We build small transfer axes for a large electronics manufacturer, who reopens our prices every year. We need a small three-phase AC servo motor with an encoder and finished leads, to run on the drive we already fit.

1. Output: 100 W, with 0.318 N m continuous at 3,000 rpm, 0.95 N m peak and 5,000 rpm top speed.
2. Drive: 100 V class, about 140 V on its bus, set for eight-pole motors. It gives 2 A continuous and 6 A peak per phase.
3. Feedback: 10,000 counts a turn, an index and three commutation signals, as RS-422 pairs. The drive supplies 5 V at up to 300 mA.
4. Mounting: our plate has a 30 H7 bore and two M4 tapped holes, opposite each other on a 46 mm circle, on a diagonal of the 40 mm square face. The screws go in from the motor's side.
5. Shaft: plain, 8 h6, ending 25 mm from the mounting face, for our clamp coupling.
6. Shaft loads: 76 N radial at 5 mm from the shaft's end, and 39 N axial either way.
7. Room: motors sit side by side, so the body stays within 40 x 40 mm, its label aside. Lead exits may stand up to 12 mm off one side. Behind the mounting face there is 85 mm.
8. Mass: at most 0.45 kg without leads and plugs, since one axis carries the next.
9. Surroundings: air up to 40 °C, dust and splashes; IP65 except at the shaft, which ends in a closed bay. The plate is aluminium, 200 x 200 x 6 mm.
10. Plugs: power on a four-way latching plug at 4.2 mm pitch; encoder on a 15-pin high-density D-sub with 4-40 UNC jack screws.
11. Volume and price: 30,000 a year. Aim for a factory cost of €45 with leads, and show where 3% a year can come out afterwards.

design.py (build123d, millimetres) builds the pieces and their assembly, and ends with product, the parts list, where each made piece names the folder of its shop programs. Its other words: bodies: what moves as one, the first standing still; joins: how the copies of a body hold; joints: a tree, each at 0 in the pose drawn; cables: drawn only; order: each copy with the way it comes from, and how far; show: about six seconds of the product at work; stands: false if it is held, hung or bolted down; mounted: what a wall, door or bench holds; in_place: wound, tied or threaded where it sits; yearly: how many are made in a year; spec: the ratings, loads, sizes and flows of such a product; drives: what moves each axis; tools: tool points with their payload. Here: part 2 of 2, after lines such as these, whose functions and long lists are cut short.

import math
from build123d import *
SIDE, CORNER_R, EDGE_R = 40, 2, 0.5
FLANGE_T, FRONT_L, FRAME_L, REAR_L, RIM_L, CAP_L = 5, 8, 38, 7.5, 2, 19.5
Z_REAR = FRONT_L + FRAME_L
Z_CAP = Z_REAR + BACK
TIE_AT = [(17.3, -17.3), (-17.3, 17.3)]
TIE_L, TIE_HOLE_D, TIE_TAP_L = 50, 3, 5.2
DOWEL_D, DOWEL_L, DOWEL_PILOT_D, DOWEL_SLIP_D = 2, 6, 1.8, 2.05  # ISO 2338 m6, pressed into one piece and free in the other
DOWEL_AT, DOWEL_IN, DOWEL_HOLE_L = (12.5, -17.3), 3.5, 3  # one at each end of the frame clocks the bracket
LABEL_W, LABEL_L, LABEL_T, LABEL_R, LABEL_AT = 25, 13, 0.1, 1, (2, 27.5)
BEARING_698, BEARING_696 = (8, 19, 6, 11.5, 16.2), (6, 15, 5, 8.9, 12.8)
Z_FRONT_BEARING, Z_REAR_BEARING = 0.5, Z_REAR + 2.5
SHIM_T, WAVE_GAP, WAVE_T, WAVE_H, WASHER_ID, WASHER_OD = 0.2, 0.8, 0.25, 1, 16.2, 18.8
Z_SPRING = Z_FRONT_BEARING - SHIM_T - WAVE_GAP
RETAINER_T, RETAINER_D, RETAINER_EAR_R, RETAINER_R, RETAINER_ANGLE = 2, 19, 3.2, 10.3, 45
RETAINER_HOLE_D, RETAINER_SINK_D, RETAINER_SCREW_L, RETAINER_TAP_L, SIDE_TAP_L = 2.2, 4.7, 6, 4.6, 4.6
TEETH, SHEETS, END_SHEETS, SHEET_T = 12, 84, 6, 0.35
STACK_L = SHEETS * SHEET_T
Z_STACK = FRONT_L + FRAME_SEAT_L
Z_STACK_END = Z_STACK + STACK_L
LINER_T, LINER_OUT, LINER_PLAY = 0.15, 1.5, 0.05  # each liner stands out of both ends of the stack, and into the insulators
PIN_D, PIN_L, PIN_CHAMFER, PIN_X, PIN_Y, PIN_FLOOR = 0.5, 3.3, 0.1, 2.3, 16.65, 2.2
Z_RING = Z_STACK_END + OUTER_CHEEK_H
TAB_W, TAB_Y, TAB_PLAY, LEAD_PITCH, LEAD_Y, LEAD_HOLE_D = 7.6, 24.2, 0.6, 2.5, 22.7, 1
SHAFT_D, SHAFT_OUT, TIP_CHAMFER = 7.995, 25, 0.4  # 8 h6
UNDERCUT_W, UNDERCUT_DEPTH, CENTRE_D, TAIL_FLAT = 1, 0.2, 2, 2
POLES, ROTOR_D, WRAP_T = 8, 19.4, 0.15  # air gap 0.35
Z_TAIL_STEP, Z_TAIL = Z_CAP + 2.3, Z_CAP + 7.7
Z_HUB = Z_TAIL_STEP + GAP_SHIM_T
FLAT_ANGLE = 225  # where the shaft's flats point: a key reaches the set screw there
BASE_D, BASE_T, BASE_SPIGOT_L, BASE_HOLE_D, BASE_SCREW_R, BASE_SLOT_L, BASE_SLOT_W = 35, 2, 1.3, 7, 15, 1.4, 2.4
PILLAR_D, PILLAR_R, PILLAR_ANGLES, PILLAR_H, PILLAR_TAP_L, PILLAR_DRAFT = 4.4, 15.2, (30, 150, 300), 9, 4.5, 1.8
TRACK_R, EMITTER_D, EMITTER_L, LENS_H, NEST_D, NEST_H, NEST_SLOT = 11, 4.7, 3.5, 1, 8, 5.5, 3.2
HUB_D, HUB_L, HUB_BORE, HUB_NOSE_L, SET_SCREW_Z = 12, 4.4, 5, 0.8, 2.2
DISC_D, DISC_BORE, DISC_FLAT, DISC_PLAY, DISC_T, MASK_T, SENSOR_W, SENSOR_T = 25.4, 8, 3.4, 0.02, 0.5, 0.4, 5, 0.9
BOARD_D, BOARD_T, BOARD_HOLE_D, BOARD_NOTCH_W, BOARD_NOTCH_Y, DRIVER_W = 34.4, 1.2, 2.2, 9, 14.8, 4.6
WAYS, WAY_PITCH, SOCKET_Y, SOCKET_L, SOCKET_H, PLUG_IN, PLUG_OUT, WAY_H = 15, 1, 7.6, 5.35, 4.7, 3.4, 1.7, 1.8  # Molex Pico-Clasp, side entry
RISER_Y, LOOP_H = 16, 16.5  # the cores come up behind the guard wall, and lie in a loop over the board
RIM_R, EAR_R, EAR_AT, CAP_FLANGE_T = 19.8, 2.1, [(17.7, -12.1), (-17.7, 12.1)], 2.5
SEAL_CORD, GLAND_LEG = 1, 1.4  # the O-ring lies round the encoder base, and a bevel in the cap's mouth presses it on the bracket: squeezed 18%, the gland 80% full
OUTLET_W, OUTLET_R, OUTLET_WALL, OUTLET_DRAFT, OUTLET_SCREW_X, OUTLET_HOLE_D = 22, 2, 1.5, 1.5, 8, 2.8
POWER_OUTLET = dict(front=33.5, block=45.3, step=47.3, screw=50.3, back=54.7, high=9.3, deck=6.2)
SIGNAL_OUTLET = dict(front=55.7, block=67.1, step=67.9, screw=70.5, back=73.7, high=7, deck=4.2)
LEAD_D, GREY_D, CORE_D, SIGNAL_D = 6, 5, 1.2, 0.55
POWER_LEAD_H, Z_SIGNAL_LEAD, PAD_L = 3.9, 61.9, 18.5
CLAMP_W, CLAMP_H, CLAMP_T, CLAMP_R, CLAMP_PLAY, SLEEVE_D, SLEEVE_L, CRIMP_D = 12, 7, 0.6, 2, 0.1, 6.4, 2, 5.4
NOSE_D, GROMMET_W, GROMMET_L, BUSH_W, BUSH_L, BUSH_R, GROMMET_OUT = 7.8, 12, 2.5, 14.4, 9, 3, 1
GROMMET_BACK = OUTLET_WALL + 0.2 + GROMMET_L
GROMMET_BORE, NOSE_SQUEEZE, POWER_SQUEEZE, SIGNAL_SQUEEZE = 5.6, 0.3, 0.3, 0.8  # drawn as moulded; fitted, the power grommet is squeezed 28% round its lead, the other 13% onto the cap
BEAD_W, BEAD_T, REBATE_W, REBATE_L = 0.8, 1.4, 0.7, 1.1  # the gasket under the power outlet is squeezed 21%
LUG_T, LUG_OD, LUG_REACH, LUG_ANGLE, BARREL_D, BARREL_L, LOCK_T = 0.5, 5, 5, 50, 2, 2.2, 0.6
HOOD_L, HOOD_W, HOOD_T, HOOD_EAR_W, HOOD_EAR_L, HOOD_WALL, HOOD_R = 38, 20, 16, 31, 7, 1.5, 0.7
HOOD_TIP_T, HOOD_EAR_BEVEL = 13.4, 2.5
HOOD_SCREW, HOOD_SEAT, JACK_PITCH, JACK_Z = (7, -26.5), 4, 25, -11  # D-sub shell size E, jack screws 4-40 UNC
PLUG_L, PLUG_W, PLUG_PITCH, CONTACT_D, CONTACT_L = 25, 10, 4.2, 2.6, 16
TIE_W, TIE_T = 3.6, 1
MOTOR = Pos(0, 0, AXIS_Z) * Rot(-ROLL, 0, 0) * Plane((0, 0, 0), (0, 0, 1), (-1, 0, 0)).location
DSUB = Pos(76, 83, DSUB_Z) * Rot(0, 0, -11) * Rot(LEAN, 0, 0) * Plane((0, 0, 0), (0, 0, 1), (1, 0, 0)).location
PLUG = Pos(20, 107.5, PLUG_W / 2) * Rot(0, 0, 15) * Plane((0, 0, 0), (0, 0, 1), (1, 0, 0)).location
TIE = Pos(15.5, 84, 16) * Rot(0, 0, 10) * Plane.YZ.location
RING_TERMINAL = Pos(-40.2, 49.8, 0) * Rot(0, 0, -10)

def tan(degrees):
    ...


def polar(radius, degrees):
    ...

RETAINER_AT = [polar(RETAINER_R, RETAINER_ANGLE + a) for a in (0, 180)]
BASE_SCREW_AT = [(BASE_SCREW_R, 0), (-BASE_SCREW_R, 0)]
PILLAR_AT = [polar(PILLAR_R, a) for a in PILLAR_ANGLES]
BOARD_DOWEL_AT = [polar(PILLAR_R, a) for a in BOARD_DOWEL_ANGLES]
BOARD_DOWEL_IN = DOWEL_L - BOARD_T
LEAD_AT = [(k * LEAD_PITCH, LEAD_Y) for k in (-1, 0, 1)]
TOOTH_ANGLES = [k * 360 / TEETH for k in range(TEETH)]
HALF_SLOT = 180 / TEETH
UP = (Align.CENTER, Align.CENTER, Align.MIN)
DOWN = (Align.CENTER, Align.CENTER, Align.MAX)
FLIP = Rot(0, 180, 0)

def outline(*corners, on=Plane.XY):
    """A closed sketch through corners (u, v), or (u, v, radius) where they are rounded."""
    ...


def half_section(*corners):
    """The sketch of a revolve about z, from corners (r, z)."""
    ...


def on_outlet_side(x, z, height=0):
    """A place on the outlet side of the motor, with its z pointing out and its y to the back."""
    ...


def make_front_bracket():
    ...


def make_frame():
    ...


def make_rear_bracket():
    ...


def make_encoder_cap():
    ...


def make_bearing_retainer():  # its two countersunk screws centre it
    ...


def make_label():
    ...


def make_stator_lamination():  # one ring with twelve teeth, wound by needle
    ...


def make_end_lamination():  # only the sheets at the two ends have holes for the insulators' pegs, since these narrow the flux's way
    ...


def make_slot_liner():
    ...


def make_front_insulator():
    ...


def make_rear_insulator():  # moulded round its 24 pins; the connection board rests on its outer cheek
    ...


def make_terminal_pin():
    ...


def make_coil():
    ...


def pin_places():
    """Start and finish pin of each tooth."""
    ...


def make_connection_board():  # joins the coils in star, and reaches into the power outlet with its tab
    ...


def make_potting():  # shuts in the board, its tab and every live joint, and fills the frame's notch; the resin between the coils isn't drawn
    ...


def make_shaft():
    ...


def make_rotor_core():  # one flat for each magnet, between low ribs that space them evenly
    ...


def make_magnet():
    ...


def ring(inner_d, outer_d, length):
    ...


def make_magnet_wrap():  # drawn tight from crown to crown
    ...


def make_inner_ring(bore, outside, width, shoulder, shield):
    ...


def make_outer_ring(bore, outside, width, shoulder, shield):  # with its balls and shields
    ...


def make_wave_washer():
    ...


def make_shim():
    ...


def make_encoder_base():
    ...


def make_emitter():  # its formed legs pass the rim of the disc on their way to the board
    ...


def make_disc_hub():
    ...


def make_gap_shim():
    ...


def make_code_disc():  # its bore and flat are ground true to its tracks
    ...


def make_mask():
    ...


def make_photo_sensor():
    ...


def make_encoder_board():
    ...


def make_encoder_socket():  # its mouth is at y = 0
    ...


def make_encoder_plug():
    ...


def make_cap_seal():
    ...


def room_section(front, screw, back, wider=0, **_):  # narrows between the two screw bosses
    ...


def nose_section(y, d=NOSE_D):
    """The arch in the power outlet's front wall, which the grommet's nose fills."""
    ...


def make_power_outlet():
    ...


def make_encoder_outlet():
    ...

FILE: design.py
def make_power_grommet():  # the outlet squeezes it onto the lead, and its bead onto frame and bracket
    with BuildPart() as grommet:
        extrude(room_section(**POWER_OUTLET, wider=REBATE_W - 0.1), BEAD_T, dir=(0, 0, 1))
        extrude(room_section(**POWER_OUTLET, wider=REBATE_W - 0.1 - BEAD_W), BEAD_T, dir=(0, 0, 1), mode=Mode.SUBTRACT)
        extrude(nose_section(-GROMMET_OUT, NOSE_D + NOSE_SQUEEZE), GROMMET_OUT + OUTLET_WALL + 0.2, dir=(0, 1, 0))
        with Locations((0, OUTLET_WALL + 0.2)):
            Box(GROMMET_W, GROMMET_L, POWER_OUTLET["high"] - OUTLET_WALL + POWER_SQUEEZE, align=(Align.CENTER, Align.MIN, Align.MIN))
        with Locations(Plane((0, GROMMET_BACK, POWER_LEAD_H), z_dir=(0, 1, 0))):
            Hole(GROMMET_BORE / 2)
            Cylinder(SLEEVE_D / 2, SLEEVE_L, align=DOWN, mode=Mode.SUBTRACT)
    return grommet.part


def make_encoder_grommet():  # the outlet squeezes it onto the lead, and onto the cap round the clamp's pocket
    with BuildPart() as grommet:
        with BuildSketch():
            RectangleRounded(BUSH_W, BUSH_L, BUSH_R)
        extrude(amount=SIGNAL_OUTLET["high"] - OUTLET_WALL + SIGNAL_SQUEEZE)
        Cylinder(NOSE_D / 2, SIGNAL_OUTLET["high"] + GROMMET_OUT, align=UP)
        fillet(grommet.edges().group_by(Axis.Z)[-1], 0.5)
        Hole(GROMMET_BORE / 2)
        Cylinder(SLEEVE_D / 2, SLEEVE_L, align=UP, mode=Mode.SUBTRACT)
    return grommet.part


def make_cable_clamp():  # crimped onto the jacket's end; its flange is larger than the outlet's opening, and takes pull, push and twist
    with BuildPart() as clamp:
        with BuildSketch():
            RectangleRounded(CLAMP_W, CLAMP_H, CLAMP_R)
        extrude(amount=-CLAMP_T)
        Cylinder(SLEEVE_D / 2, SLEEVE_L, align=UP)
        Hole(CRIMP_D / 2)
    return clamp.part


def make_earth_lug():  # it points past the potted tab, which stops it if it turns
    with BuildPart() as lug:
        add(ring(2.7, LUG_OD, LUG_T))
        with Locations((0, -LUG_OD / 2)):
            Box(1.4, 1.4, LUG_T, align=UP)
        with Locations(Plane((0, -LUG_REACH, BARREL_D / 2 + 0.1), z_dir=(0, 1, 0))):
            Cylinder(BARREL_D / 2, BARREL_L, align=UP)
            Cylinder(CORE_D / 2 + 0.05, BARREL_L, align=UP, mode=Mode.SUBTRACT)
    return lug.part


# ---------------------------------------------------------------- plugs


def d_section(wide, high):
    """The D of a D-sub, with flanks at 10 degrees."""
    lean = high / 2 * tan(10)
    return outline((lean - wide / 2, -high / 2, 2.4), (wide / 2 - lean, -high / 2, 2.4), (wide / 2 + lean, high / 2, 2.4), (-wide / 2 - lean, high / 2, 2.4))


def make_dsub_shell():
    with BuildPart() as shell:
        with BuildSketch():
            RectangleRounded(30.8, 12.5, 1)
        extrude(amount=0.8)
        extrude(d_section(17.4, 9.2), 6.8)
        extrude(d_section(18.4, 10.6), -3)
        extrude(d_section(16.6, 8.4), 7, both=True, mode=Mode.SUBTRACT)
        with GridLocations(JACK_PITCH, 1, 2, 1):
            Hole(1.55)
    return shell.part


def make_dsub_insert():  # fifteen pins in three rows
    with BuildPart() as insert:
        extrude(Pos(0, 0, 0.8) * d_section(16.6, 8.4), -5)
        for row in (-1, 0, 1):
            with Locations((0.57 - 1.14 * (row == 0), 1.98 * row, -7)):
                with GridLocations(2.29, 1, 5, 1):
                    Cylinder(0.38, 13, align=UP)
    return insert.part


def make_hood_half():  # the two halves are alike, and part at y = 0
    half, ear, wall, (screw_x, screw_z) = HOOD_W / 2, HOOD_EAR_W / 2, HOOD_WALL, HOOD_SCREW
    side = [(ear, 0, 0.8), (ear, -HOOD_EAR_L, 1.5), (half, -HOOD_EAR_L), (half, 6 - HOOD_L, 6), (half - 2, -HOOD_L, 2)]
    with BuildPart() as hood:
        extrude(outline(*side, *[(-x, *rest) for x, *rest in reversed(side)], on=Plane.XZ), HOOD_T / 2, dir=(0, 1, 0))
        fillet(hood.edges().group_by(Axis.Y)[-1], HOOD_R)
        for way in (-1, 1):  # the ears taper to their tips, and their back corners are bevelled
            extrude(outline((way * half, HOOD_T / 2), (way * (ear + 1), HOOD_T / 2), (way * (ear + 1), HOOD_TIP_T / 2), (way * (ear - 1), HOOD_TIP_T / 2)), HOOD_EAR_L, dir=(0, 0, -1), mode=Mode.SUBTRACT)
            bevel = outline((HOOD_T / 2, -HOOD_EAR_L), (HOOD_T / 2, HOOD_EAR_BEVEL - HOOD_EAR_L), (HOOD_T / 2 - 1.5 * HOOD_EAR_BEVEL, -HOOD_EAR_L), on=Plane.YZ.offset(way * half))
            extrude(bevel, ear, dir=(way, 0, 0), mode=Mode.SUBTRACT)
        with Locations((0, 6.3, 0)):  # lip over the shell's flange, which it traps
            Box(12, HOOD_T / 2 - 7, 2, align=(Align.CENTER, Align.MIN, Align.MIN))
        with Locations((0, 5, 0.8)):
            Box(12, 1.3, 1.2, align=(Align.CENTER, Align.MIN, Align.MIN))
        with Locations((0, 0, -HOOD_L)):  # collar round the cable
            Cylinder(5.5, 2, align=DOWN)
        split(bisect_by=Plane.XZ, keep=Keep.BOTTOM)
        # room for the insert and the wires
        room = [(9.7, 0), (9.7, -5), (half - wall, -6), (half - wall, screw_z + 5), (3.6, screw_z + 5), (3.6, 3 - HOOD_L)]
        extrude(outline(*room, *[(-x, z) for x, z in reversed(room)], on=Plane.XZ), HOOD_T / 2 - wall - 0.5, dir=(0, 1, 0), mode=Mode.SUBTRACT)
        with Locations((0, 0, -HOOD_L)):
            Cylinder(LEAD_D / 2, 8, mode=Mode.SUBTRACT)
        with GridLocations(JACK_PITCH, 1, 2, 1):
            Cylinder(1.55, HOOD_EAR_L - 2, align=DOWN, mode=Mode.SUBTRACT)
            Cylinder(1.2, HOOD_EAR_L, align=DOWN, mode=Mode.SUBTRACT)
        with BuildSketch(Plane.XZ.offset(-HOOD_T / 2)):  # pockets for the cross screws and their nuts
            with Locations((-half, screw_z), (half, screw_z)):
                RectangleRounded(2 * (half - screw_x) + 6, 6.6, 2)
        extrude(amount=HOOD_T / 2 - HOOD_SEAT - 1, mode=Mode.SUBTRACT)
        with BuildSketch(Plane.XZ.offset(-HOOD_T / 2)):
            with Locations((-screw_x, screw_z), (screw_x, screw_z)):
                RegularPolygon(2.56, 6, major_radius=False, rotation=30)
        extrude(amount=HOOD_T / 2 - HOOD_SEAT, mode=Mode.SUBTRACT)
        with BuildSketch(Plane.XZ.offset(-HOOD_T / 2)):  # label field
            with Locations((0, -14)):
                RectangleRounded(13, 9, 1)
        extrude(amount=0.4, mode=Mode.SUBTRACT)
        with Locations(Plane.XZ):
            with Locations((-screw_x, screw_z), (screw_x, screw_z)):
                Hole(1.35)
    return hood.part


def make_saddle_washer():  # straddles the hood's ear, under the jack screw's head
    with BuildPart() as saddle:
        with BuildLine(Plane.YZ) as bow:
            FilletPolyline((-6, 2.6), (-4, 0.25), (4, 0.25), (6, 2.6), radius=1.5)
        with BuildSketch(Plane(bow.line @ 0, (1, 0, 0), bow.line % 0)):
            Rectangle(4.6, 0.5)
        sweep(path=bow.line)
        Hole(1.45)
    return saddle.part


def make_jack_screw():
    with BuildPart() as screw:
        Cylinder(2.3, 2.2, align=UP)
        fillet(screw.edges().group_by(Axis.Z)[-1], 0.6)
        Cylinder(1.1, 6, align=DOWN)  # the neck, which the hood traps
        with Locations((0, 0, -6)):
            Cylinder(1.42, 7, align=DOWN)
        with Locations((0, 0, 1.3)):
            Box(0.7, 5, 1, align=UP, mode=Mode.SUBTRACT)
    return screw.part


def make_power_plug():  # four ways, with a latch on top; the wires enter at z = 0
    with BuildPart() as plug:
        with BuildSketch():
            RectangleRounded(PLUG_W, PLUG_W, 0.8)
            with Locations((0, -PLUG_W / 2), (0, PLUG_W / 2)):
                Rectangle(PLUG_PITCH, 2, mode=Mode.SUBTRACT)
        extrude(amount=PLUG_L - 6)
        with BuildSketch():
            with GridLocations(PLUG_PITCH, PLUG_PITCH, 2, 2):
                RectangleRounded(3.8, 3.8, 0.8)
        extrude(amount=PLUG_L)
        top = PLUG_W / 2
        extrude(outline((top, 9), (top, 11), (top + 1.2, 11), (top + 1.2, PLUG_L - 3), (top + 0.2, PLUG_L - 3), (top + 1.4, PLUG_L - 0.5), (top + 2.2, PLUG_L - 0.5),
                        (top + 2.2, 2), (top + 1.2, 2), (top + 1.2, 9), on=Plane.XZ), 2, both=True)
        with GridLocations(PLUG_PITCH, PLUG_PITCH, 2, 2):
            Hole(CONTACT_D / 2)
    return plug.part


def make_power_contact():
    return ring(CORE_D + 0.1, CONTACT_D, CONTACT_L)


def make_cable_tie():
    bundle = [(6.6, 4.6), (-0.4, 2.1), (-7, -0.7), (-1.8, -4), (4.9, -2.2)]
    with BuildPart() as tie:
        with BuildSketch():
            Polygon(*bundle, align=None)
            inside = offset(amount=LEAD_D / 2 + 0.5)
            offset(amount=TIE_T)
            with Locations(Pos(-9.2, -5.2) * Rot(0, 0, -32)):  # head
                RectangleRounded(5, 4.4, 0.6, align=(Align.MIN, Align.CENTER))
            add(inside, mode=Mode.SUBTRACT)
        extrude(amount=TIE_W / 2, both=True)
    return tie.part


def make_ring_terminal():
    with BuildPart() as terminal:
        with BuildSketch():
            Circle(2.4)
            Polygon((-2.2, 1), (2.2, 1), (0.9, 5), (0.9, 8), (-0.9, 8), (-0.9, 5), align=None)
            Circle(1.6, mode=Mode.SUBTRACT)
        extrude(amount=LUG_T)
        with Locations(Plane((0, 5.5, 1.1), z_dir=(0, 1, 0))):
            Cylinder(1, 2.5, align=UP)
            Cylinder(CORE_D / 2 + 0.05, 2.5, align=UP, mode=Mode.SUBTRACT)
    return terminal.part


# ---------------------------------------------------------------- screws


def shank(d, length):
    return [(0, -length), (d / 2 - 0.12 * d, -length), (d / 2, 0.12 * d - length)]


def hex_socket(af, top, depth):
    with BuildSketch(Plane.XY.offset(top)) as key:
        RegularPolygon(af / 2, 6, major_radius=False)
    extrude(key.sketch, -depth, mode=Mode.SUBTRACT)


def make_pan_screw(d, length):  # ISO 7045
    head, high = 2 * d, {2: 1.6, 2.5: 2.1}[d]
    with BuildPart() as screw:
        revolve(half_section(*shank(d, length), (d / 2, 0), (head / 2, 0), (head / 2, high, 0.55 * high), (0, high)))
        with Locations((0, 0, high)):
            for turn in (0, 90):
                Box(0.55 * head, 0.12 * head, 0.6 * high, rotation=(0, 0, turn), align=DOWN, mode=Mode.SUBTRACT)
    return screw.part


def make_tie_screw():  # ISO 4762
    with BuildPart() as screw:
        revolve(half_section(*shank(2.5, TIE_L), (1.25, 0), (2.25, 0), (2.25, 2.5, 0.3), (0, 2.5)))
        hex_socket(2, 2.5, 1.35)
    return screw.part


def make_retainer_screw():  # ISO 10642
    with BuildPart() as screw:
        revolve(half_section(*shank(2, RETAINER_SCREW_L), (1, -1.24), (2.24, 0), (0, 0)))
        hex_socket(1.3, 0, 0.85)
    return screw.part


def make_set_screw():  # ISO 4026
    with BuildPart() as screw:
        revolve(half_section(*shank(2.5, 4), (1.25, 0), (0, 0)))
        hex_socket(1.3, 0, 1.2)
    return screw.part


def make_dowel():  # ISO 2338
    with BuildPart() as dowel:
        Cylinder(DOWEL_D / 2, DOWEL_L, align=UP)
        chamfer(dowel.edges().filter_by(GeomType.CIRCLE), 0.2)
    return dowel.part


def make_lock_washer():
    return ring(2.7, LUG_OD, LOCK_T)


def make_hood_nut():  # ISO 4032
    with BuildPart() as nut:
        with BuildSketch():
            RegularPolygon(2.5, 6, major_radius=False, rotation=30)
            Circle(1.25, mode=Mode.SUBTRACT)
        extrude(amount=2)
    return nut.part


def motor(x=0, y=0, z=0):
    return MOTOR * Pos(x, y, z)


def rotor(x=0, y=0, z=0):
    return ROTOR * Pos(x, y, z)


def side(x, z, height=0):
    return MOTOR * on_outlet_side(x, z, height)


Z_BOARD = Z_CAP + PILLAR_H
Z_CLAMP = POWER_OUTLET["front"] + GROMMET_BACK
EARTH = side(0, POWER_OUTLET["screw"]) * Rot(0, 0, -LUG_ANGLE)
SOCKET = motor(0, SOCKET_Y, Z_BOARD + BOARD_T)
ROTOR = MOTOR * Rot(0, 0, FLAT_ANGLE - 90)

if __name__ == "__main__":
    lamination, end_lamination, liner, coil, pin, magnet = make_stator_lamination(), make_end_lamination(), make_slot_liner(), make_coil(), make_terminal_pin(), make_magnet()
    dowel, clamp, hood_half, saddle, contact = make_dowel(), make_cable_clamp(), make_hood_half(), make_saddle_washer(), make_power_contact()
    tie_screw, retainer_screw, jack_screw, hood_nut = make_tie_screw(), make_retainer_screw(), make_jack_screw(), make_hood_nut()
    m2x5, m2x6 = (make_pan_screw(2, length) for length in (5, 6))
    m25x5, m25x8, m25x10, m25x12 = (make_pan_screw(2.5, length) for length in (5, 8, 10, 12))
    both = (-1, 1)
    assembly = Compound(children=[
        motor() * make_front_bracket(),  # Front bracket-1
        motor(z=FRONT_L) * make_frame(),  # Frame-1
        motor(z=Z_REAR) * make_rear_bracket(),  # Rear bracket-1
        motor(z=Z_CAP) * make_encoder_cap(),  # Encoder cap-1
        *[motor(x, y, Z_REAR + REAR_L) * tie_screw for x, y in TIE_AT],  # Tie screw
        *[motor(x, y, Z_CAP + CAP_FLANGE_T) * m2x6 for x, y in EAR_AT],  # Cap screw
        *[motor(*DOWEL_AT, z) * dowel for z in (FRONT_L + DOWEL_IN - DOWEL_L, Z_REAR - DOWEL_IN)],  # Frame dowel
        motor(z=Z_CAP + 0.4 * SEAL_CORD) * make_cap_seal(),  # Cap seal-1
        motor(LABEL_AT[0], -SIDE / 2, LABEL_AT[1]) * Rot(90, 0, 0) * make_label(),  # Label-1
        *[motor(z=Z_STACK + k * SHEET_T) * lamination for k in range(END_SHEETS, SHEETS - END_SHEETS)],  # Stator lamination
        *[motor(z=Z_STACK + k * SHEET_T) * end_lamination for k in (*range(END_SHEETS), *range(SHEETS - END_SHEETS, SHEETS))],  # End lamination
        *[motor(z=Z_STACK - LINER_OUT) * Rot(0, 0, a + HALF_SLOT) * liner for a in TOOTH_ANGLES],  # Slot liner
        motor(z=Z_STACK) * FLIP * make_front_insulator(),  # Front insulator-1
        motor(z=Z_STACK_END) * make_rear_insulator(),  # Rear insulator-1
        *[motor(x, y, Z_STACK_END + PIN_FLOOR) * pin for x, y in pin_places()],  # Terminal pin
        *[motor(z=Z_STACK + STACK_L / 2) * Rot(0, 0, a) * coil for a in TOOTH_ANGLES],  # Coil
        motor(z=Z_RING) * make_connection_board(),  # Connection board-1
        motor(z=Z_RING) * make_potting(),  # Potting-1
        rotor() * make_shaft(),  # Shaft-1
        rotor(z=Z_STACK) * make_rotor_core(),  # Rotor core-1
        *[rotor(z=Z_STACK) * Rot(0, 0, k * 360 / POLES) * magnet for k in range(POLES)],  # Magnet
        rotor(z=Z_STACK) * make_magnet_wrap(),  # Magnet wrap-1
        motor(z=Z_FRONT_BEARING) * make_inner_ring(*BEARING_698),  # Front bearing inner ring-1
        motor(z=Z_FRONT_BEARING) * make_outer_ring(*BEARING_698),  # Front bearing outer ring-1
        motor(z=Z_REAR_BEARING) * make_inner_ring(*BEARING_696),  # Rear bearing inner ring-1
        motor(z=Z_REAR_BEARING) * make_outer_ring(*BEARING_696),  # Rear bearing outer ring-1
        motor(z=Z_SPRING - (WAVE_H - WAVE_GAP) / 2) * make_wave_washer(),  # Wave washer-1
        motor(z=Z_FRONT_BEARING - SHIM_T) * make_shim(),  # Shim-1
        motor(z=Z_REAR_BEARING) * Rot(0, 0, RETAINER_ANGLE) * FLIP * make_bearing_retainer(),  # Bearing retainer-1
        *[motor(x, y, Z_REAR_BEARING - RETAINER_T + 0.11) * FLIP * retainer_screw for x, y in RETAINER_AT],  # Retainer screw
        motor(z=Z_CAP) * make_encoder_base(),  # Encoder base-1
        *[motor(x, y, Z_CAP + BASE_T) * m2x6 for x, y in BASE_SCREW_AT],  # Base screw
        motor(0, -TRACK_R, Z_CAP + BASE_T) * make_emitter(),  # Emitter-1
        *[motor(x, y, Z_BOARD - BOARD_DOWEL_IN) * dowel for x, y in BOARD_DOWEL_AT],  # Board dowel
        rotor(z=Z_TAIL_STEP) * make_gap_shim(),  # Gap shim-1
        rotor(z=Z_HUB) * make_disc_hub(),  # Disc hub-1
        rotor(0, TAIL_FLAT + 4, Z_HUB + SET_SCREW_Z) * Rot(-90, 0, 0) * make_set_screw(),  # Set screw-1
        rotor(z=Z_HUB + HUB_L) * make_code_disc(),  # Code disc-1
        motor(0, -TRACK_R, Z_BOARD - SENSOR_T - MASK_T) * make_mask(),  # Mask-1
        motor(0, -TRACK_R, Z_BOARD - SENSOR_T) * make_photo_sensor(),  # Photo sensor-1
        motor(z=Z_BOARD) * make_encoder_board(),  # Encoder board-1
        *[motor(x, y, Z_BOARD + BOARD_T) * m2x5 for x, y in PILLAR_AT],  # Board screw
        SOCKET * make_encoder_socket(),  # Encoder socket-1
        SOCKET * make_encoder_plug(),  # Encoder plug-1
        side(0, POWER_OUTLET["front"]) * make_power_outlet(),  # Power outlet-1
        side(0, POWER_OUTLET["front"]) * make_power_grommet(),  # Power grommet-1
        *[side(way * OUTLET_SCREW_X, POWER_OUTLET["screw"], POWER_OUTLET["deck"]) * m25x10 for way in both],  # Power outlet screw
        side(0, SIGNAL_OUTLET["front"]) * make_encoder_outlet(),  # Encoder outlet-1
        side(0, Z_SIGNAL_LEAD) * make_encoder_grommet(),  # Encoder grommet-1
        *[side(way * OUTLET_SCREW_X, SIGNAL_OUTLET["screw"], SIGNAL_OUTLET["deck"]) * m25x8 for way in both],  # Encoder outlet screw
        *[place * clamp for place in (side(0, Z_CLAMP, POWER_LEAD_H) * Rot(90, 0, 0), side(0, Z_SIGNAL_LEAD))],  # Cable clamp
        EARTH * make_earth_lug(),  # Earth lug-1
        EARTH * Pos(0, 0, LUG_T) * make_lock_washer(),  # Lock washer-1
        EARTH * Pos(0, 0, LUG_T + LOCK_T) * m25x5,  # Earth screw-1
        DSUB * make_dsub_shell(),  # D-sub shell-1
        DSUB * make_dsub_insert(),  # D-sub insert-1
        *[DSUB * Rot(0, 0, a) * hood_half for a in (0, 180)],  # Hood half
        *[DSUB * Pos(way * HOOD_SCREW[0], HOOD_SEAT, HOOD_SCREW[1]) * Rot(-90, 0, 0) * m25x12 for way in both],  # Hood screw
        *[DSUB * Pos(way * HOOD_SCREW[0], -HOOD_SEAT, HOOD_SCREW[1]) * Rot(90, 0, 0) * hood_nut for way in both],  # Hood nut
        *[DSUB * Pos(way * JACK_PITCH / 2, 0, JACK_Z + 0.2) * saddle for way in both],  # Saddle washer
        *[DSUB * Pos(way * JACK_PITCH / 2, 0, JACK_Z + 0.2) * FLIP * jack_screw for way in both],  # Jack screw
        PLUG * make_power_plug(),  # Power plug-1
        *[PLUG * Pos(x * PLUG_PITCH / 2, y * PLUG_PITCH / 2, 6) * contact for x in both for y in both],  # Power contact
        TIE * make_cable_tie(),  # Cable tie-1
        RING_TERMINAL * make_ring_terminal(),  # Ring terminal-1
    ])


# ---------------------------------------------------------------- leads


def point(frame, x=0, y=0, z=0):
    return (frame * Pos(x, y, z)).position


def way(frame, x=0, y=0, z=0):
    return (point(frame, x, y, z) - point(frame)).normalized()


def route(points, first=None, last=None):
    """The stations of a cable, each heading from the one before it to the one after it."""
    points = [Vector(p) for p in points]
    steps = [(b - a).normalized() for a, b in zip(points, points[1:])]
    headings = [first or steps[0], *[(a + b).normalized() for a, b in zip(steps, steps[1:])], last or steps[-1]]
    return [["stator", list(p), list(h)] for p, h in zip(points, headings)]


def cable(d, finish, stations):
    return {"d": d, "finish": finish, "through": stations}


BACKWARD, FORWARD, OUTWARD, INWARD = way(MOTOR, z=1), way(MOTOR, z=-1), way(MOTOR, y=1), way(MOTOR, y=-1)
POWER_Y, Z_JACKET, JACKET_Y = SIDE / 2 + POWER_LEAD_H, Z_CLAMP + CLAMP_T, SIDE / 2 - CLAMP_T  # both jackets run through their grommets, and end in their clamps

ENCODER_COIL = [
    (-59.9, 36.5, 9.2), (-53.7, 46.3, 9.6), (-45.3, 54, 13.1), (-37.2, 61, 18.6), (-29.1, 68.6, 23), (-20.3, 76.7, 23.9), (-10.9, 84.2, 23), (-0.5, 89.8, 21),
    (11.2, 91, 20.3), (21.7, 86.3, 22.7), (30.4, 78.1, 24.5), (38.9, 69.5, 23.1), (46.6, 60.6, 20.3), (52.5, 50.6, 16.8), (55.7, 39.5, 13.1), (55.3, 28.1, 9.5),
    (50.4, 17.5, 6.7), (41.6, 9.6, 5.2), (30.3, 5.7, 5), (18.4, 5.9, 5.9), (7.8, 11, 7.6), (-1.3, 19.1, 9.1), (-9.2, 28.2, 9.8), (-12.2, 39.6, 10.2),
    (-9.9, 51.2, 10.8), (-3.6, 61.6, 11.9), (4, 71, 13.9), (14.2, 76.8, 15.3), (26, 75.7, 14.8), (37.4, 71.4, 13.9), (46.9, 64.7, 11.6), (49.9, 54.5, 8),
    (44.9, 45.2, 4.7), (34.2, 40.9, 3), (22.4, 42.4, 2.6), (12.2, 48.6, 2.6), (4.9, 58.1, 3.2), (2.2, 68.9, 6.4), (7.2, 78.1, 10.5), (17.8, 82.5, 12),
    (29.4, 80.1, 12), (40.7, 75.6, 11.9), (52.2, 72.2, 10.9), (61.4, 65.4, 8.2), (66.6, 55.2, 5.1), (68.2, 43.5, 3.2), (67.1, 31.6, 2.6), (63.5, 20.1, 2.7),
    (57.2, 10, 3.4), (48.7, 1.7, 5.1), (38.7, -4.6, 7.3), (27.5, -8.4, 9.2), (15.7, -9.4, 8.6), (6.5, -4.8, 5.3), (3.1, 5.5, 2.7), (-1.8, 16.7, 2.6),
    (-10.3, 26, 3.1), (-16, 37, 4), (-15.6, 49.2, 4.6), (-11.1, 60.7, 5), (-4.9, 71.3, 6.1), (2.3, 81.1, 8.6), (11.7, 87.6, 12.7), (23.2, 89.9, 15.4)]
POWER_COIL = [
    (-23.3, 24.3, 15.1), (-19.1, 33.2, 16), (-21.5, 44.6, 16.5), (-27, 55.9, 16.4), (-28.6, 68, 16.6), (-23.5, 78.7, 17), (-13.4, 84.8, 16.5), (-1.4, 85.2, 16.3),
    (10.7, 83.7, 17.7), (22.7, 81.7, 17.8), (34.2, 77.5, 18.3), (44.5, 71.3, 18), (53.5, 63.4, 16.3), (60.4, 53.8, 14.5), (64.2, 42.5, 13.3), (63.7, 30.6, 12.5),
    (58.3, 20.1, 12.2), (49, 12.7, 12.1), (37.6, 9.5, 12), (25.7, 10.9, 11.9), (14.8, 15.6, 11.4), (6.8, 24.3, 11.4), (2.8, 35.6, 11.7), (2.4, 47.5, 11.8),
    (5.3, 59, 10.7), (9.2, 69.9, 7.5), (11.1, 81.5, 4.6), (12.4, 97, 4.6)]
DRAIN_COIL = [
    (-11.5, 38, 14), (-15, 36.5, 19), (-20.5, 35.5, 20.5), (-24.5, 37, 16), (-21, 40.5, 11.5), (-17, 43, 14), (-19.5, 45, 20), (-25, 47.5, 20.5), (-27.5, 49.5, 15),
    (-22, 51, 11), (-15.5, 52.5, 15), (-17, 54.5, 20.5), (-24, 54, 22), (-31, 54.5, 20), (-31, 56.5, 12.5), (-24, 59.5, 11), (-18, 63, 15), (-21, 65, 20),
    (-25, 64, 12), (-29, 63, 6), (-35, 62, 2)]

encoder_lead = route([point(MOTOR, 0, JACKET_Y, Z_SIGNAL_LEAD), point(MOTOR, 0, SIDE / 2 + 8, Z_SIGNAL_LEAD), *ENCODER_COIL, point(DSUB, z=-HOOD_L - 2), point(DSUB, z=-8)])
encoder_lead[1][2], encoder_lead[-2][2] = list(OUTWARD), list(way(DSUB, z=1))
power_lead = route([point(MOTOR, 0, POWER_Y, Z_JACKET), point(MOTOR, 0, POWER_Y, POWER_OUTLET["front"] - GROMMET_OUT), *POWER_COIL])
power_lead[1][2] = list(FORWARD)
POWER_END, POWER_HEADING = Vector(power_lead[-1][1]), Vector(power_lead[-1][2])


def stations(*rows):
    """A core's way inside the motor, from pairs of a place and a heading in motor coordinates."""
    return [["stator", list(point(MOTOR, *place)), list(way(MOTOR, *heading))] for place, heading in rows]


def signal_core(k):
    """From way k + 1 of the encoder's plug, through a loop that lets the cap be held aside, down behind the guard wall to the jacket, where the cores lie in three rows of five."""
    x, column, row = (WAYS // 2 - k) * WAY_PITCH, 2 - k // 3, k % 3 - 1
    y, z, top, riser = SOCKET_Y + PLUG_OUT, Z_BOARD + BOARD_T + WAY_H, Z_CAP + LOOP_H, RISER_Y + 0.6 * row
    return stations(((x, y - 0.5, z), (0, 1, 0)), ((0.85 * x, y + 2, z + 2.2), (-0.08 * x, 0, 1)), ((0.55 * x, (y + 2 + riser) / 2, top + 0.3 * row), (-0.08 * x, 1, 0)),
                    ((1.2 * column, riser, z + 2), (0, 0, -1)), ((column, riser, Z_SIGNAL_LEAD + 3), (0, 0, -1)), ((0.8 * column, JACKET_Y, Z_SIGNAL_LEAD + 0.8 * row), (0, 1, 0)))


def earth_core():
    """Round the potted tab to the lug. It is the longest core, and so the last to be strained."""
    beside = TAB_W / 2 + TAB_PLAY + CORE_D + 0.3
    barrel = [["stator", list(point(EARTH, 0, y - LUG_REACH, BARREL_D / 2 + 0.1)), list(way(EARTH, y=1))] for y in (0, 1.5)]
    return stations(((0.9, POWER_Y + 1, Z_JACKET), (1, 0, 1.2)), ((beside, POWER_Y - 1.4, Z_RING + 1), (0, -0.6, 1))) + barrel


def plug_core(x, y):
    """From the end of the power lead's jacket into its contact."""
    start = POWER_END + Vector(0.9 * y, 0, 0.9 * x)
    return route([start, point(PLUG, x * PLUG_PITCH / 2, y * PLUG_PITCH / 2, 1), point(PLUG, x * PLUG_PITCH / 2, y * PLUG_PITCH / 2, 8)], POWER_HEADING)


def copies(name, count):
    return [f"{name}-{k + 1}" for k in range(count)]


def put(names, direction, travel):
    return {"put": [names] if isinstance(names, str) else names, "from": list(direction), "travel": travel}


def made(folder, material, finish, **more):
    return {"folder": folder, "material": material, "finish": finish, **more}


def bought(name, material, finish, **more):
    return {"bought": name, "material": material, "finish": finish, **more}


END_NAMES = copies("End lamination", 2 * END_SHEETS)
SHEET_NAMES = [*END_NAMES[:END_SHEETS], *copies("Stator lamination", SHEETS - 2 * END_SHEETS), *END_NAMES[END_SHEETS:]]
MAGNETS, COILS, PINS = copies("Magnet", POLES), copies("Coil", TEETH), copies("Terminal pin", 2 * TEETH)
LINERS, INSULATORS = copies("Slot liner", TEETH), ["Front insulator-1", "Rear insulator-1"]
SENSOR = "six-channel photodiode encoder chip, optical QFN-32, 5 V, to 120 C, with its glass reticle for 2500 lines aligned and bonded on"
FRONT_BEARING, REAR_BEARING = "BEARING 698 ZZ C3", "BEARING 696 ZZ C3"  # shielded and greased; clearance C3, since the m5 seats widen their inner rings
PHASE_COLOURS = ["red plastic", "white plastic", "orange plastic"]
SIGNAL_COLOURS = ["red", "black", "blue", "brown", "green", "grey", "yellow", "white", "orange", "purple", "blue", "brown", "green", "grey", "black"]

product = {
    "name": "AC servo motor, 40 mm frame, 100 W, with encoder",
    "yearly": 30000,
    "pieces": {
        "Front bracket": made("front_bracket", "aluminium A380", "aluminium"),
        "Frame": made("frame", "aluminium 6063-T6", "black paint"),
        "Rear bracket": made("rear_bracket", "aluminium A380", "aluminium"),
        "Encoder cap": made("encoder_cap", "aluminium A380", "aluminium"),
        "Label": made("label", "PET", "#c4c8d0 plastic"),
        "Stator lamination": made("stator_lamination", "electrical steel M270-35A", "steel"),  # insulated on both faces, with bonding varnish
        "End lamination": made("end_lamination", "electrical steel M270-35A", "steel"),
        "Front insulator": made("front_insulator", "PBT-GF30 V0", "#e8e0c8 plastic"),
        "Rear insulator": made("rear_insulator", "PBT-GF30 V0", "#e8e0c8 plastic"),
        "Terminal pin": made("terminal_pin", "brass C260", "tin"),
        "Connection board": made("connection_board", "FR4", "green plastic"),
        "Shaft": made("shaft", "steel C45", "steel"),
        "Rotor core": made("rotor_core", "sintered steel", "steel"),
        "Bearing retainer": made("bearing_retainer", "steel DC01", "zinc steel"),

        "Encoder base": made("encoder_base", "aluminium A380", "aluminium"),
        "Disc hub": made("disc_hub", "aluminium 6061-T6", "aluminium"),
        "Encoder board": made("encoder_board", "FR4", "green plastic"),
        "Power outlet": made("power_outlet", "PBT-GF30 V0", "black plastic"),
        "Encoder outlet": made("encoder_outlet", "PBT-GF30 V0", "black plastic"),
        "Power grommet": made("power_grommet", "rubber NBR", "black rubber"),
        "Encoder grommet": made("encoder_grommet", "rubber NBR", "black rubber"),
        "Coil": bought("enamelled copper wire 0.355 grade 1 (IEC 60317, 0.392 at most over the enamel), 180 C, 3.2 m wound on the tooth", "copper", "copper", grams=2.9),
        "Potting": bought("epoxy potting resin, class F, poured under vacuum", "epoxy", "#3c3028 plastic", grams=1.8),
        "Slot liner": bought("slot insulation, polyester film 0.15, class F, creased", "PET", "white plastic", grams=0.1),
        "Magnet": bought("NdFeB loaf magnet N42SH, 5.5 x 2.2 x 29.4, crown R6.5, nickel plated", "NdFeB", "nickel", grams=2.4),
        "Magnet wrap": bought("glass-fibre banding tape with epoxy, 0.15 thick", "glass fibre", "#d8c890 plastic", grams=0.5),
        "Front bearing inner ring": bought(FRONT_BEARING, "bearing steel 100Cr6", "steel"),
        "Front bearing outer ring": bought(FRONT_BEARING, "bearing steel 100Cr6", "steel"),
        "Rear bearing inner ring": bought(REAR_BEARING, "bearing steel 100Cr6", "steel"),
        "Rear bearing outer ring": bought(REAR_BEARING, "bearing steel 100Cr6", "steel"),
        "Wave washer": bought("wave washer for a 19 mm bearing, 0.25 thick, free height 1.45, 20 N at 0.8", "spring steel", "blackened steel", grams=0.1, flexible=True),
        "Shim": bought("shim ring 16.2 x 18.8 x 0.2", "spring steel", "steel", grams=0.1),
        "Gap shim": bought("shim ring DIN 988 5 x 10 x 0.3", "spring steel", "steel", grams=0.14),
        "Cap seal": {"bought": f"ORING {BASE_D}x{SEAL_CORD}", "material": "rubber NBR"},
        "Emitter": bought("infrared LED 850 nm with collimating lens, 4.7 mm can, 20 mA, to 125 C", "steel", "gold", grams=0.3),
        "Code disc": bought("glass code disc 25.4 x 0.5, bore 8 with a flat, 2500 lines, index and 8-pole tracks", "glass", "clear", grams=0.6),
        "Mask": bought(SENSOR, "glass", "clear", grams=0.02),
        "Photo sensor": bought(SENSOR, "epoxy", "black plastic", grams=0.06),
        "Encoder socket": bought("Molex Pico-Clasp 202396-1507 header, 15 ways, to 105 C", "PA6", "#f0ead8 plastic", grams=0.4),
        "Encoder plug": bought("Molex Pico-Clasp 501330-1500 housing with latch and crimp contacts, 15 ways, to 105 C", "PA6", "white plastic", grams=0.25),
        "Cable clamp": bought("crimp flange, strain relief for a 6 mm cable", "brass", "nickel", grams=0.45),
        "Earth lug": bought("earth ring lug M2.5, 0.3 mm2, crimped", "copper", "tin", grams=0.12),
        "Lock washer": bought("serrated lock washer DIN 6798 A 2.7", "spring steel", "zinc steel", grams=0.05),
        "Tie screw": {"bought": f"ISO4762 M2.5x{TIE_L}", "finish": "zinc steel"},
        "Cap screw": {"bought": "ISO7045 M2x6", "finish": "zinc steel"},
        "Retainer screw": {"bought": f"ISO10642 M2x{RETAINER_SCREW_L}"},
        "Frame dowel": {"bought": f"ISO2338 {DOWEL_D}x{DOWEL_L}"},
        "Board dowel": {"bought": f"ISO2338 {DOWEL_D}x{DOWEL_L}"},
        "Base screw": {"bought": "ISO7045 M2x6"},
        "Board screw": {"bought": "ISO7045 M2x5"},
        "Set screw": {"bought": "ISO4026 M2.5x4"},
        "Earth screw": {"bought": "ISO7045 M2.5x5"},
        "Power outlet screw": {"bought": "ISO7045 M2.5x10", "finish": "blackened steel"},
        "Encoder outlet screw": {"bought": "ISO7045 M2.5x8", "finish": "blackened steel"},
        "D-sub shell": bought("D-sub plug DE-15, high density, 5 V signals", "steel", "nickel", grams=4),
        "D-sub insert": bought("D-sub plug DE-15, high density, 5 V signals", "PBT-GF30", "black plastic", grams=2),
        "Hood half": bought("D-sub hood, shell size E, one half", "ABS", "#85888c plastic", grams=3.5),
        "Hood screw": {"bought": "ISO7045 M2.5x12", "finish": "nickel"},
        "Hood nut": {"bought": "ISO4032 M2.5", "finish": "nickel"},
        "Saddle washer": bought("D-sub saddle washer", "steel", "nickel", grams=0.2),
        "Jack screw": bought("D-sub jack screw 4-40 UNC x 13", "steel", "nickel", grams=0.8),
        "Power plug": bought("power plug housing, 4 ways at 4.2 mm, with latch, 600 V 9 A", "PA6", "#dcdcc0 plastic", grams=2.2),
        "Power contact": bought("crimp contact for the power plug, 9 A", "brass", "tin", grams=0.2),
        "Cable tie": bought("nylon cable tie 3.6 x 100, trimmed", "PA6", "#b4b8bc plastic", grams=0.4),
        "Ring terminal": bought("ring terminal M3, 0.3 mm2, crimped", "copper", "tin", grams=0.12),
    },
    "bodies": {
        "stator": ["Front bracket-1"],
        "rotor": ["Shaft-1", "Rotor core-1", *MAGNETS, "Magnet wrap-1", "Front bearing inner ring-1", "Rear bearing inner ring-1", "Gap shim-1", "Disc hub-1", "Set screw-1", "Code disc-1"],
    },
    # Every screw goes in with thread lock, and both spigots with liquid gasket; these have no join of their own
    "joins": [
        *[[a, b, "glue"] for a, b in zip(SHEET_NAMES, SHEET_NAMES[1:])],  # bonding varnish, baked under pressure
        *[[sheet, "Frame-1", "press"] for sheet in SHEET_NAMES],  # shrunk in
        *[[liner, SHEET_NAMES[SHEETS // 2], "glue"] for liner in LINERS],
        *[[cap, sheet, "press"] for cap, sheet in zip(INSULATORS, (SHEET_NAMES[0], SHEET_NAMES[-1]))],
        *[[coil, cap, "tie"] for coil in COILS for cap in INSULATORS],
        *[["Rear insulator-1", pin, "overmould"] for pin in PINS],
        *[[pin, COILS[k // 2], "solder"] for k, pin in enumerate(PINS)],
        *[[pin, "Connection board-1", "solder"] for pin in PINS],
        *[["Potting-1", other, "glue"] for other in ("Connection board-1", "Frame-1")],
        *[[dowel, "Frame-1", "press"] for dowel in copies("Frame dowel", 2)],
        *[[dowel, "Encoder base-1", "press"] for dowel in copies("Board dowel", 2)],
        ["Rotor core-1", "Shaft-1", "glue"],  # keyed by the flat, and bonded against the collar
        *[[magnet, other, "glue"] for magnet in MAGNETS for other in ("Rotor core-1", "Magnet wrap-1")],
        ["Front bearing inner ring-1", "Shaft-1", "press"],
        ["Rear bearing inner ring-1", "Shaft-1", "press"],
        ["Code disc-1", "Disc hub-1", "glue"],
        ["Emitter-1", "Encoder base-1", "glue"],
        ["Emitter-1", "Encoder board-1", "solder"],
        ["Photo sensor-1", "Encoder board-1", "solder"],
        ["Mask-1", "Photo sensor-1", "glue"],
        ["Encoder socket-1", "Encoder board-1", "solder"],
        ["Encoder plug-1", "Encoder socket-1", "snap"],
        ["Label-1", "Frame-1", "glue"],
        *[[contact, "Power plug-1", "press"] for contact in copies("Power contact", 4)],  # their lances latch in the housing
    ],
    "joints": [{"name": "shaft", "type": "hinge", "on": "stator", "moves": "rotor", "at": list(point(MOTOR)), "axis": list(FORWARD)}],
    "drives": [{"joint": "shaft", "by": ["Coil-1", "Magnet-1"], "rated": 0.318, "peak": 0.95, "speed": 5000 * 6, "brake": False}],
    "tools": [{"on": "Shaft-1", "at": list(point(MOTOR, z=-20)), "payload_kg": 7.7}],
    # Rails, both from the servo drive, which also holds the fuses, the overload protection and the stop circuit that cuts the phases:
    #   U, V, W: 100 V class PWM, 1.75 A rated, 5.4 A peak; power plug (9 A), power lead (0.3 mm2 cores), connection board, four coils in series a phase, star point.
    #   Earth: power plug, green-yellow core, earth lug on the rear bracket.
    #   +5 V and 0 V: 300 mA at most; D-sub, encoder lead, encoder plug, encoder board; they feed the emitter.
    #   A, B, Z, U, V, W: six RS-422 pairs, back along the same lead to the drive's encoder input. There is no brake, fan or thermal sensor.
    "cables": [
        cable(LEAD_D, "black rubber", encoder_lead[:29]),
        cable(GREY_D, "#b0b4b4 plastic", encoder_lead[28:]),
        cable(LEAD_D, "black rubber", power_lead),
        *[cable(d, finish, encoder_lead[a:b]) for d, finish, a, b in ((7.4, "#303236 rubber", 20, 22), (7.8, "#16171a plastic", 21, 27), (7.4, "#303236 rubber", 26, 29), (LEAD_D, "black rubber", 62, 67))],
        *[cable(d, finish, power_lead[a:b]) for d, finish, a, b in ((7.4, "#303236 rubber", 20, 23), (7.8, "#16171a plastic", 22, 26), (7.4, "#303236 rubber", 25, 28))],
        cable(CORE_D, "black rubber", route([*DRAIN_COIL, point(RING_TERMINAL, 0, 8, 1.1), point(RING_TERMINAL, 0, 6, 1.1)])),  # the screen's drain wire
        *[cable(CORE_D, colour, stations(((0.6 * x, POWER_Y - 0.8, Z_JACKET), (0, 0, 1)), ((x, y, Z_RING), (0, 0, 1)))) for (x, y), colour in zip(LEAD_AT, PHASE_COLOURS)],
        cable(CORE_D, "#6fae2c plastic", earth_core()),
        *[cable(CORE_D, colour, plug_core(x, y)) for (x, y), colour in zip(((1, -1), (-1, -1), (1, 1), (-1, 1)), [*PHASE_COLOURS, "#6fae2c plastic"])],
        *[cable(SIGNAL_D, f"{colour} plastic", signal_core(k)) for k, colour in enumerate(SIGNAL_COLOURS)],
    ],
    "order": [
        put("Frame-1", BACKWARD, 40),
        {"group": "wound stator", "steps": [
            *[put(sheet, BACKWARD, 3) for sheet in SHEET_NAMES],
            put(LINERS, BACKWARD, 34),
            put("Front insulator-1", FORWARD, 5),
            {"group": "insulator with pins", "steps": [put("Rear insulator-1", BACKWARD, 5), put(PINS, BACKWARD, 6)]},  # the pins lie in the mould, and the ring is shot round them
            put("@insulator with pins", BACKWARD, 5),
            {"put": COILS, "in_place": "wound"},
            put("Connection board-1", BACKWARD, 5)]},
        put("@wound stator", BACKWARD, 44),  # into the hot frame
        {"put": ["Potting-1"], "in_place": "poured"},  # after the power lead, with grommet and clamp on it, has been soldered to the tab
        put("Frame dowel-1", FORWARD, 8),
        put("Frame dowel-2", BACKWARD, 8),
        {"group": "rotor and rear bracket", "steps": [
            put("Shaft-1", BACKWARD, 10),
            put("Rotor core-1", BACKWARD, 56),
            *[put(magnet, way(ROTOR, *polar(1, 90 + k * 360 / POLES)), 5) for k, magnet in enumerate(MAGNETS)],
            {"put": ["Magnet wrap-1"], "in_place": "wound"},
            put(["Front bearing inner ring-1", "Front bearing outer ring-1"], FORWARD, 34),
            {"group": "rear bracket and bearing", "steps": [  # built with the hub up, so that the retainer and its screws lie in view
                put("Rear bracket-1", BACKWARD, 10),
                put(["Rear bearing inner ring-1", "Rear bearing outer ring-1"], FORWARD, 12),
                put("Bearing retainer-1", FORWARD, 8),
                put(copies("Retainer screw", 2), FORWARD, 12)]},
            put("@rear bracket and bearing", BACKWARD, 21)]},  # a sleeve through the lip presses on the inner ring alone
        put("@rotor and rear bracket", BACKWARD, 74),
        {"group": "front bracket and spring", "steps": [put("Front bracket-1", FORWARD, 10), put("Wave washer-1", BACKWARD, 12), put("Shim-1", BACKWARD, 12)]},  # a dab of grease keeps them in the bore
        put("@front bracket and spring", FORWARD, 37),
        put(copies("Tie screw", 2), BACKWARD, 54),
        {"group": "base and emitter", "steps": [put("Encoder base-1", BACKWARD, 10), put(copies("Board dowel", 2), BACKWARD, 8), put("Emitter-1", BACKWARD, 10)]},
        put("@base and emitter", BACKWARD, 12),
        put(copies("Base screw", 2), BACKWARD, 16),
        put("Gap shim-1", BACKWARD, 11),
        {"group": "code wheel", "steps": [put("Disc hub-1", BACKWARD, 10), put("Code disc-1", BACKWARD, 3)]},
        put("@code wheel", BACKWARD, 11),
        put("Set screw-1", way(ROTOR, y=1), 20),
        {"group": "reading head", "steps": [put("Encoder board-1", BACKWARD, 5), put(["Photo sensor-1", "Mask-1"], FORWARD, 3), put("Encoder socket-1", BACKWARD, 5)]},
        put("@reading head", BACKWARD, 6),
        put(copies("Board screw", 3), BACKWARD, 9),
        put("Cap seal-1", BACKWARD, 17),
        put("Encoder plug-1", OUTWARD, 16),  # the lead comes finished, with outlet, grommet and clamp on it, and its plug is first passed through the cap
        put("Encoder cap-1", BACKWARD, 17),
        put(copies("Cap screw", 2), BACKWARD, 26),
        put("Cable clamp-2", OUTWARD, 10),
        put("Encoder grommet-1", OUTWARD, 10),
        put("Encoder outlet-1", OUTWARD, 10),
        put(copies("Encoder outlet screw", 2), OUTWARD, 13),
        put("Earth lug-1", OUTWARD, 10),
        put("Lock washer-1", OUTWARD, 10),
        put("Earth screw-1", OUTWARD, 10),
        {"group": "grommet and clamp", "steps": [put("Power grommet-1", OUTWARD, 10), put("Cable clamp-1", BACKWARD, 3)]},
        put("@grommet and clamp", OUTWARD, 10),
        put("Power outlet-1", OUTWARD, 11),
        put(copies("Power outlet screw", 2), OUTWARD, 15),
        put("Label-1", INWARD, 5),
        {"group": "encoder connector", "steps": [
            put("Hood half-1", way(DSUB, y=1), 10),
            {"group": "insert and jack screws", "steps": [
                put(["D-sub shell-1", "D-sub insert-1"], way(DSUB, z=1), 10), put(copies("Saddle washer", 2), way(DSUB, z=-1), 5), put(copies("Jack screw", 2), way(DSUB, z=-1), 14)]},
            put("@insert and jack screws", way(DSUB, y=-1), 16),
            put("Hood half-2", way(DSUB, y=-1), 10),
            put(copies("Hood screw", 2), way(DSUB, y=1), 16),
            put(copies("Hood nut", 2), way(DSUB, y=-1), 6)]},
        put("@encoder connector", (0, 0, 1), 35),
        {"group": "power connector", "steps": [put("Power plug-1", (0, 0, 1), 15), put(copies("Power contact", 4), way(PLUG, z=-1), 24)]},
        put("@power connector", (0, 0, 1), 15),
        put("Ring terminal-1", (0, 0, 1), 10),
        {"put": ["Cable tie-1"], "in_place": "tied"},
    ],
    "show": [{"move": {"shaft": 90}, "seconds": 0.8}, {"move": {"shaft": -90}, "seconds": 1}, {"move": {"shaft": 1440}, "seconds": 2.6, "steady": True}, {"move": {"shaft": 0}, "seconds": 1.6}],
    "stands": False,
    "mounted": ["Front bracket-1"],
    "spec": {
        "grams": 430,  # 0.4 kg for the motor, and an estimate of 30 g for the plugs
        "volts": 100, "watts": 100,  # the winding's class and the output at the shaft; the motor hangs on a drive and not on the mains
        "mates": [["Front bracket-1", "PCD 46"]],
        "loads": [{"on": "Shaft-1", "newtons": 76, "way": [0, 0, -1], "at": list(point(MOTOR, z=-20))}, {"on": "Shaft-1", "newtons": 39, "way": list(BACKWARD), "at": list(point(MOTOR, z=-SHAFT_OUT))},
                  {"joint": "shaft", "newton_metres": 0.95}],
    },
}
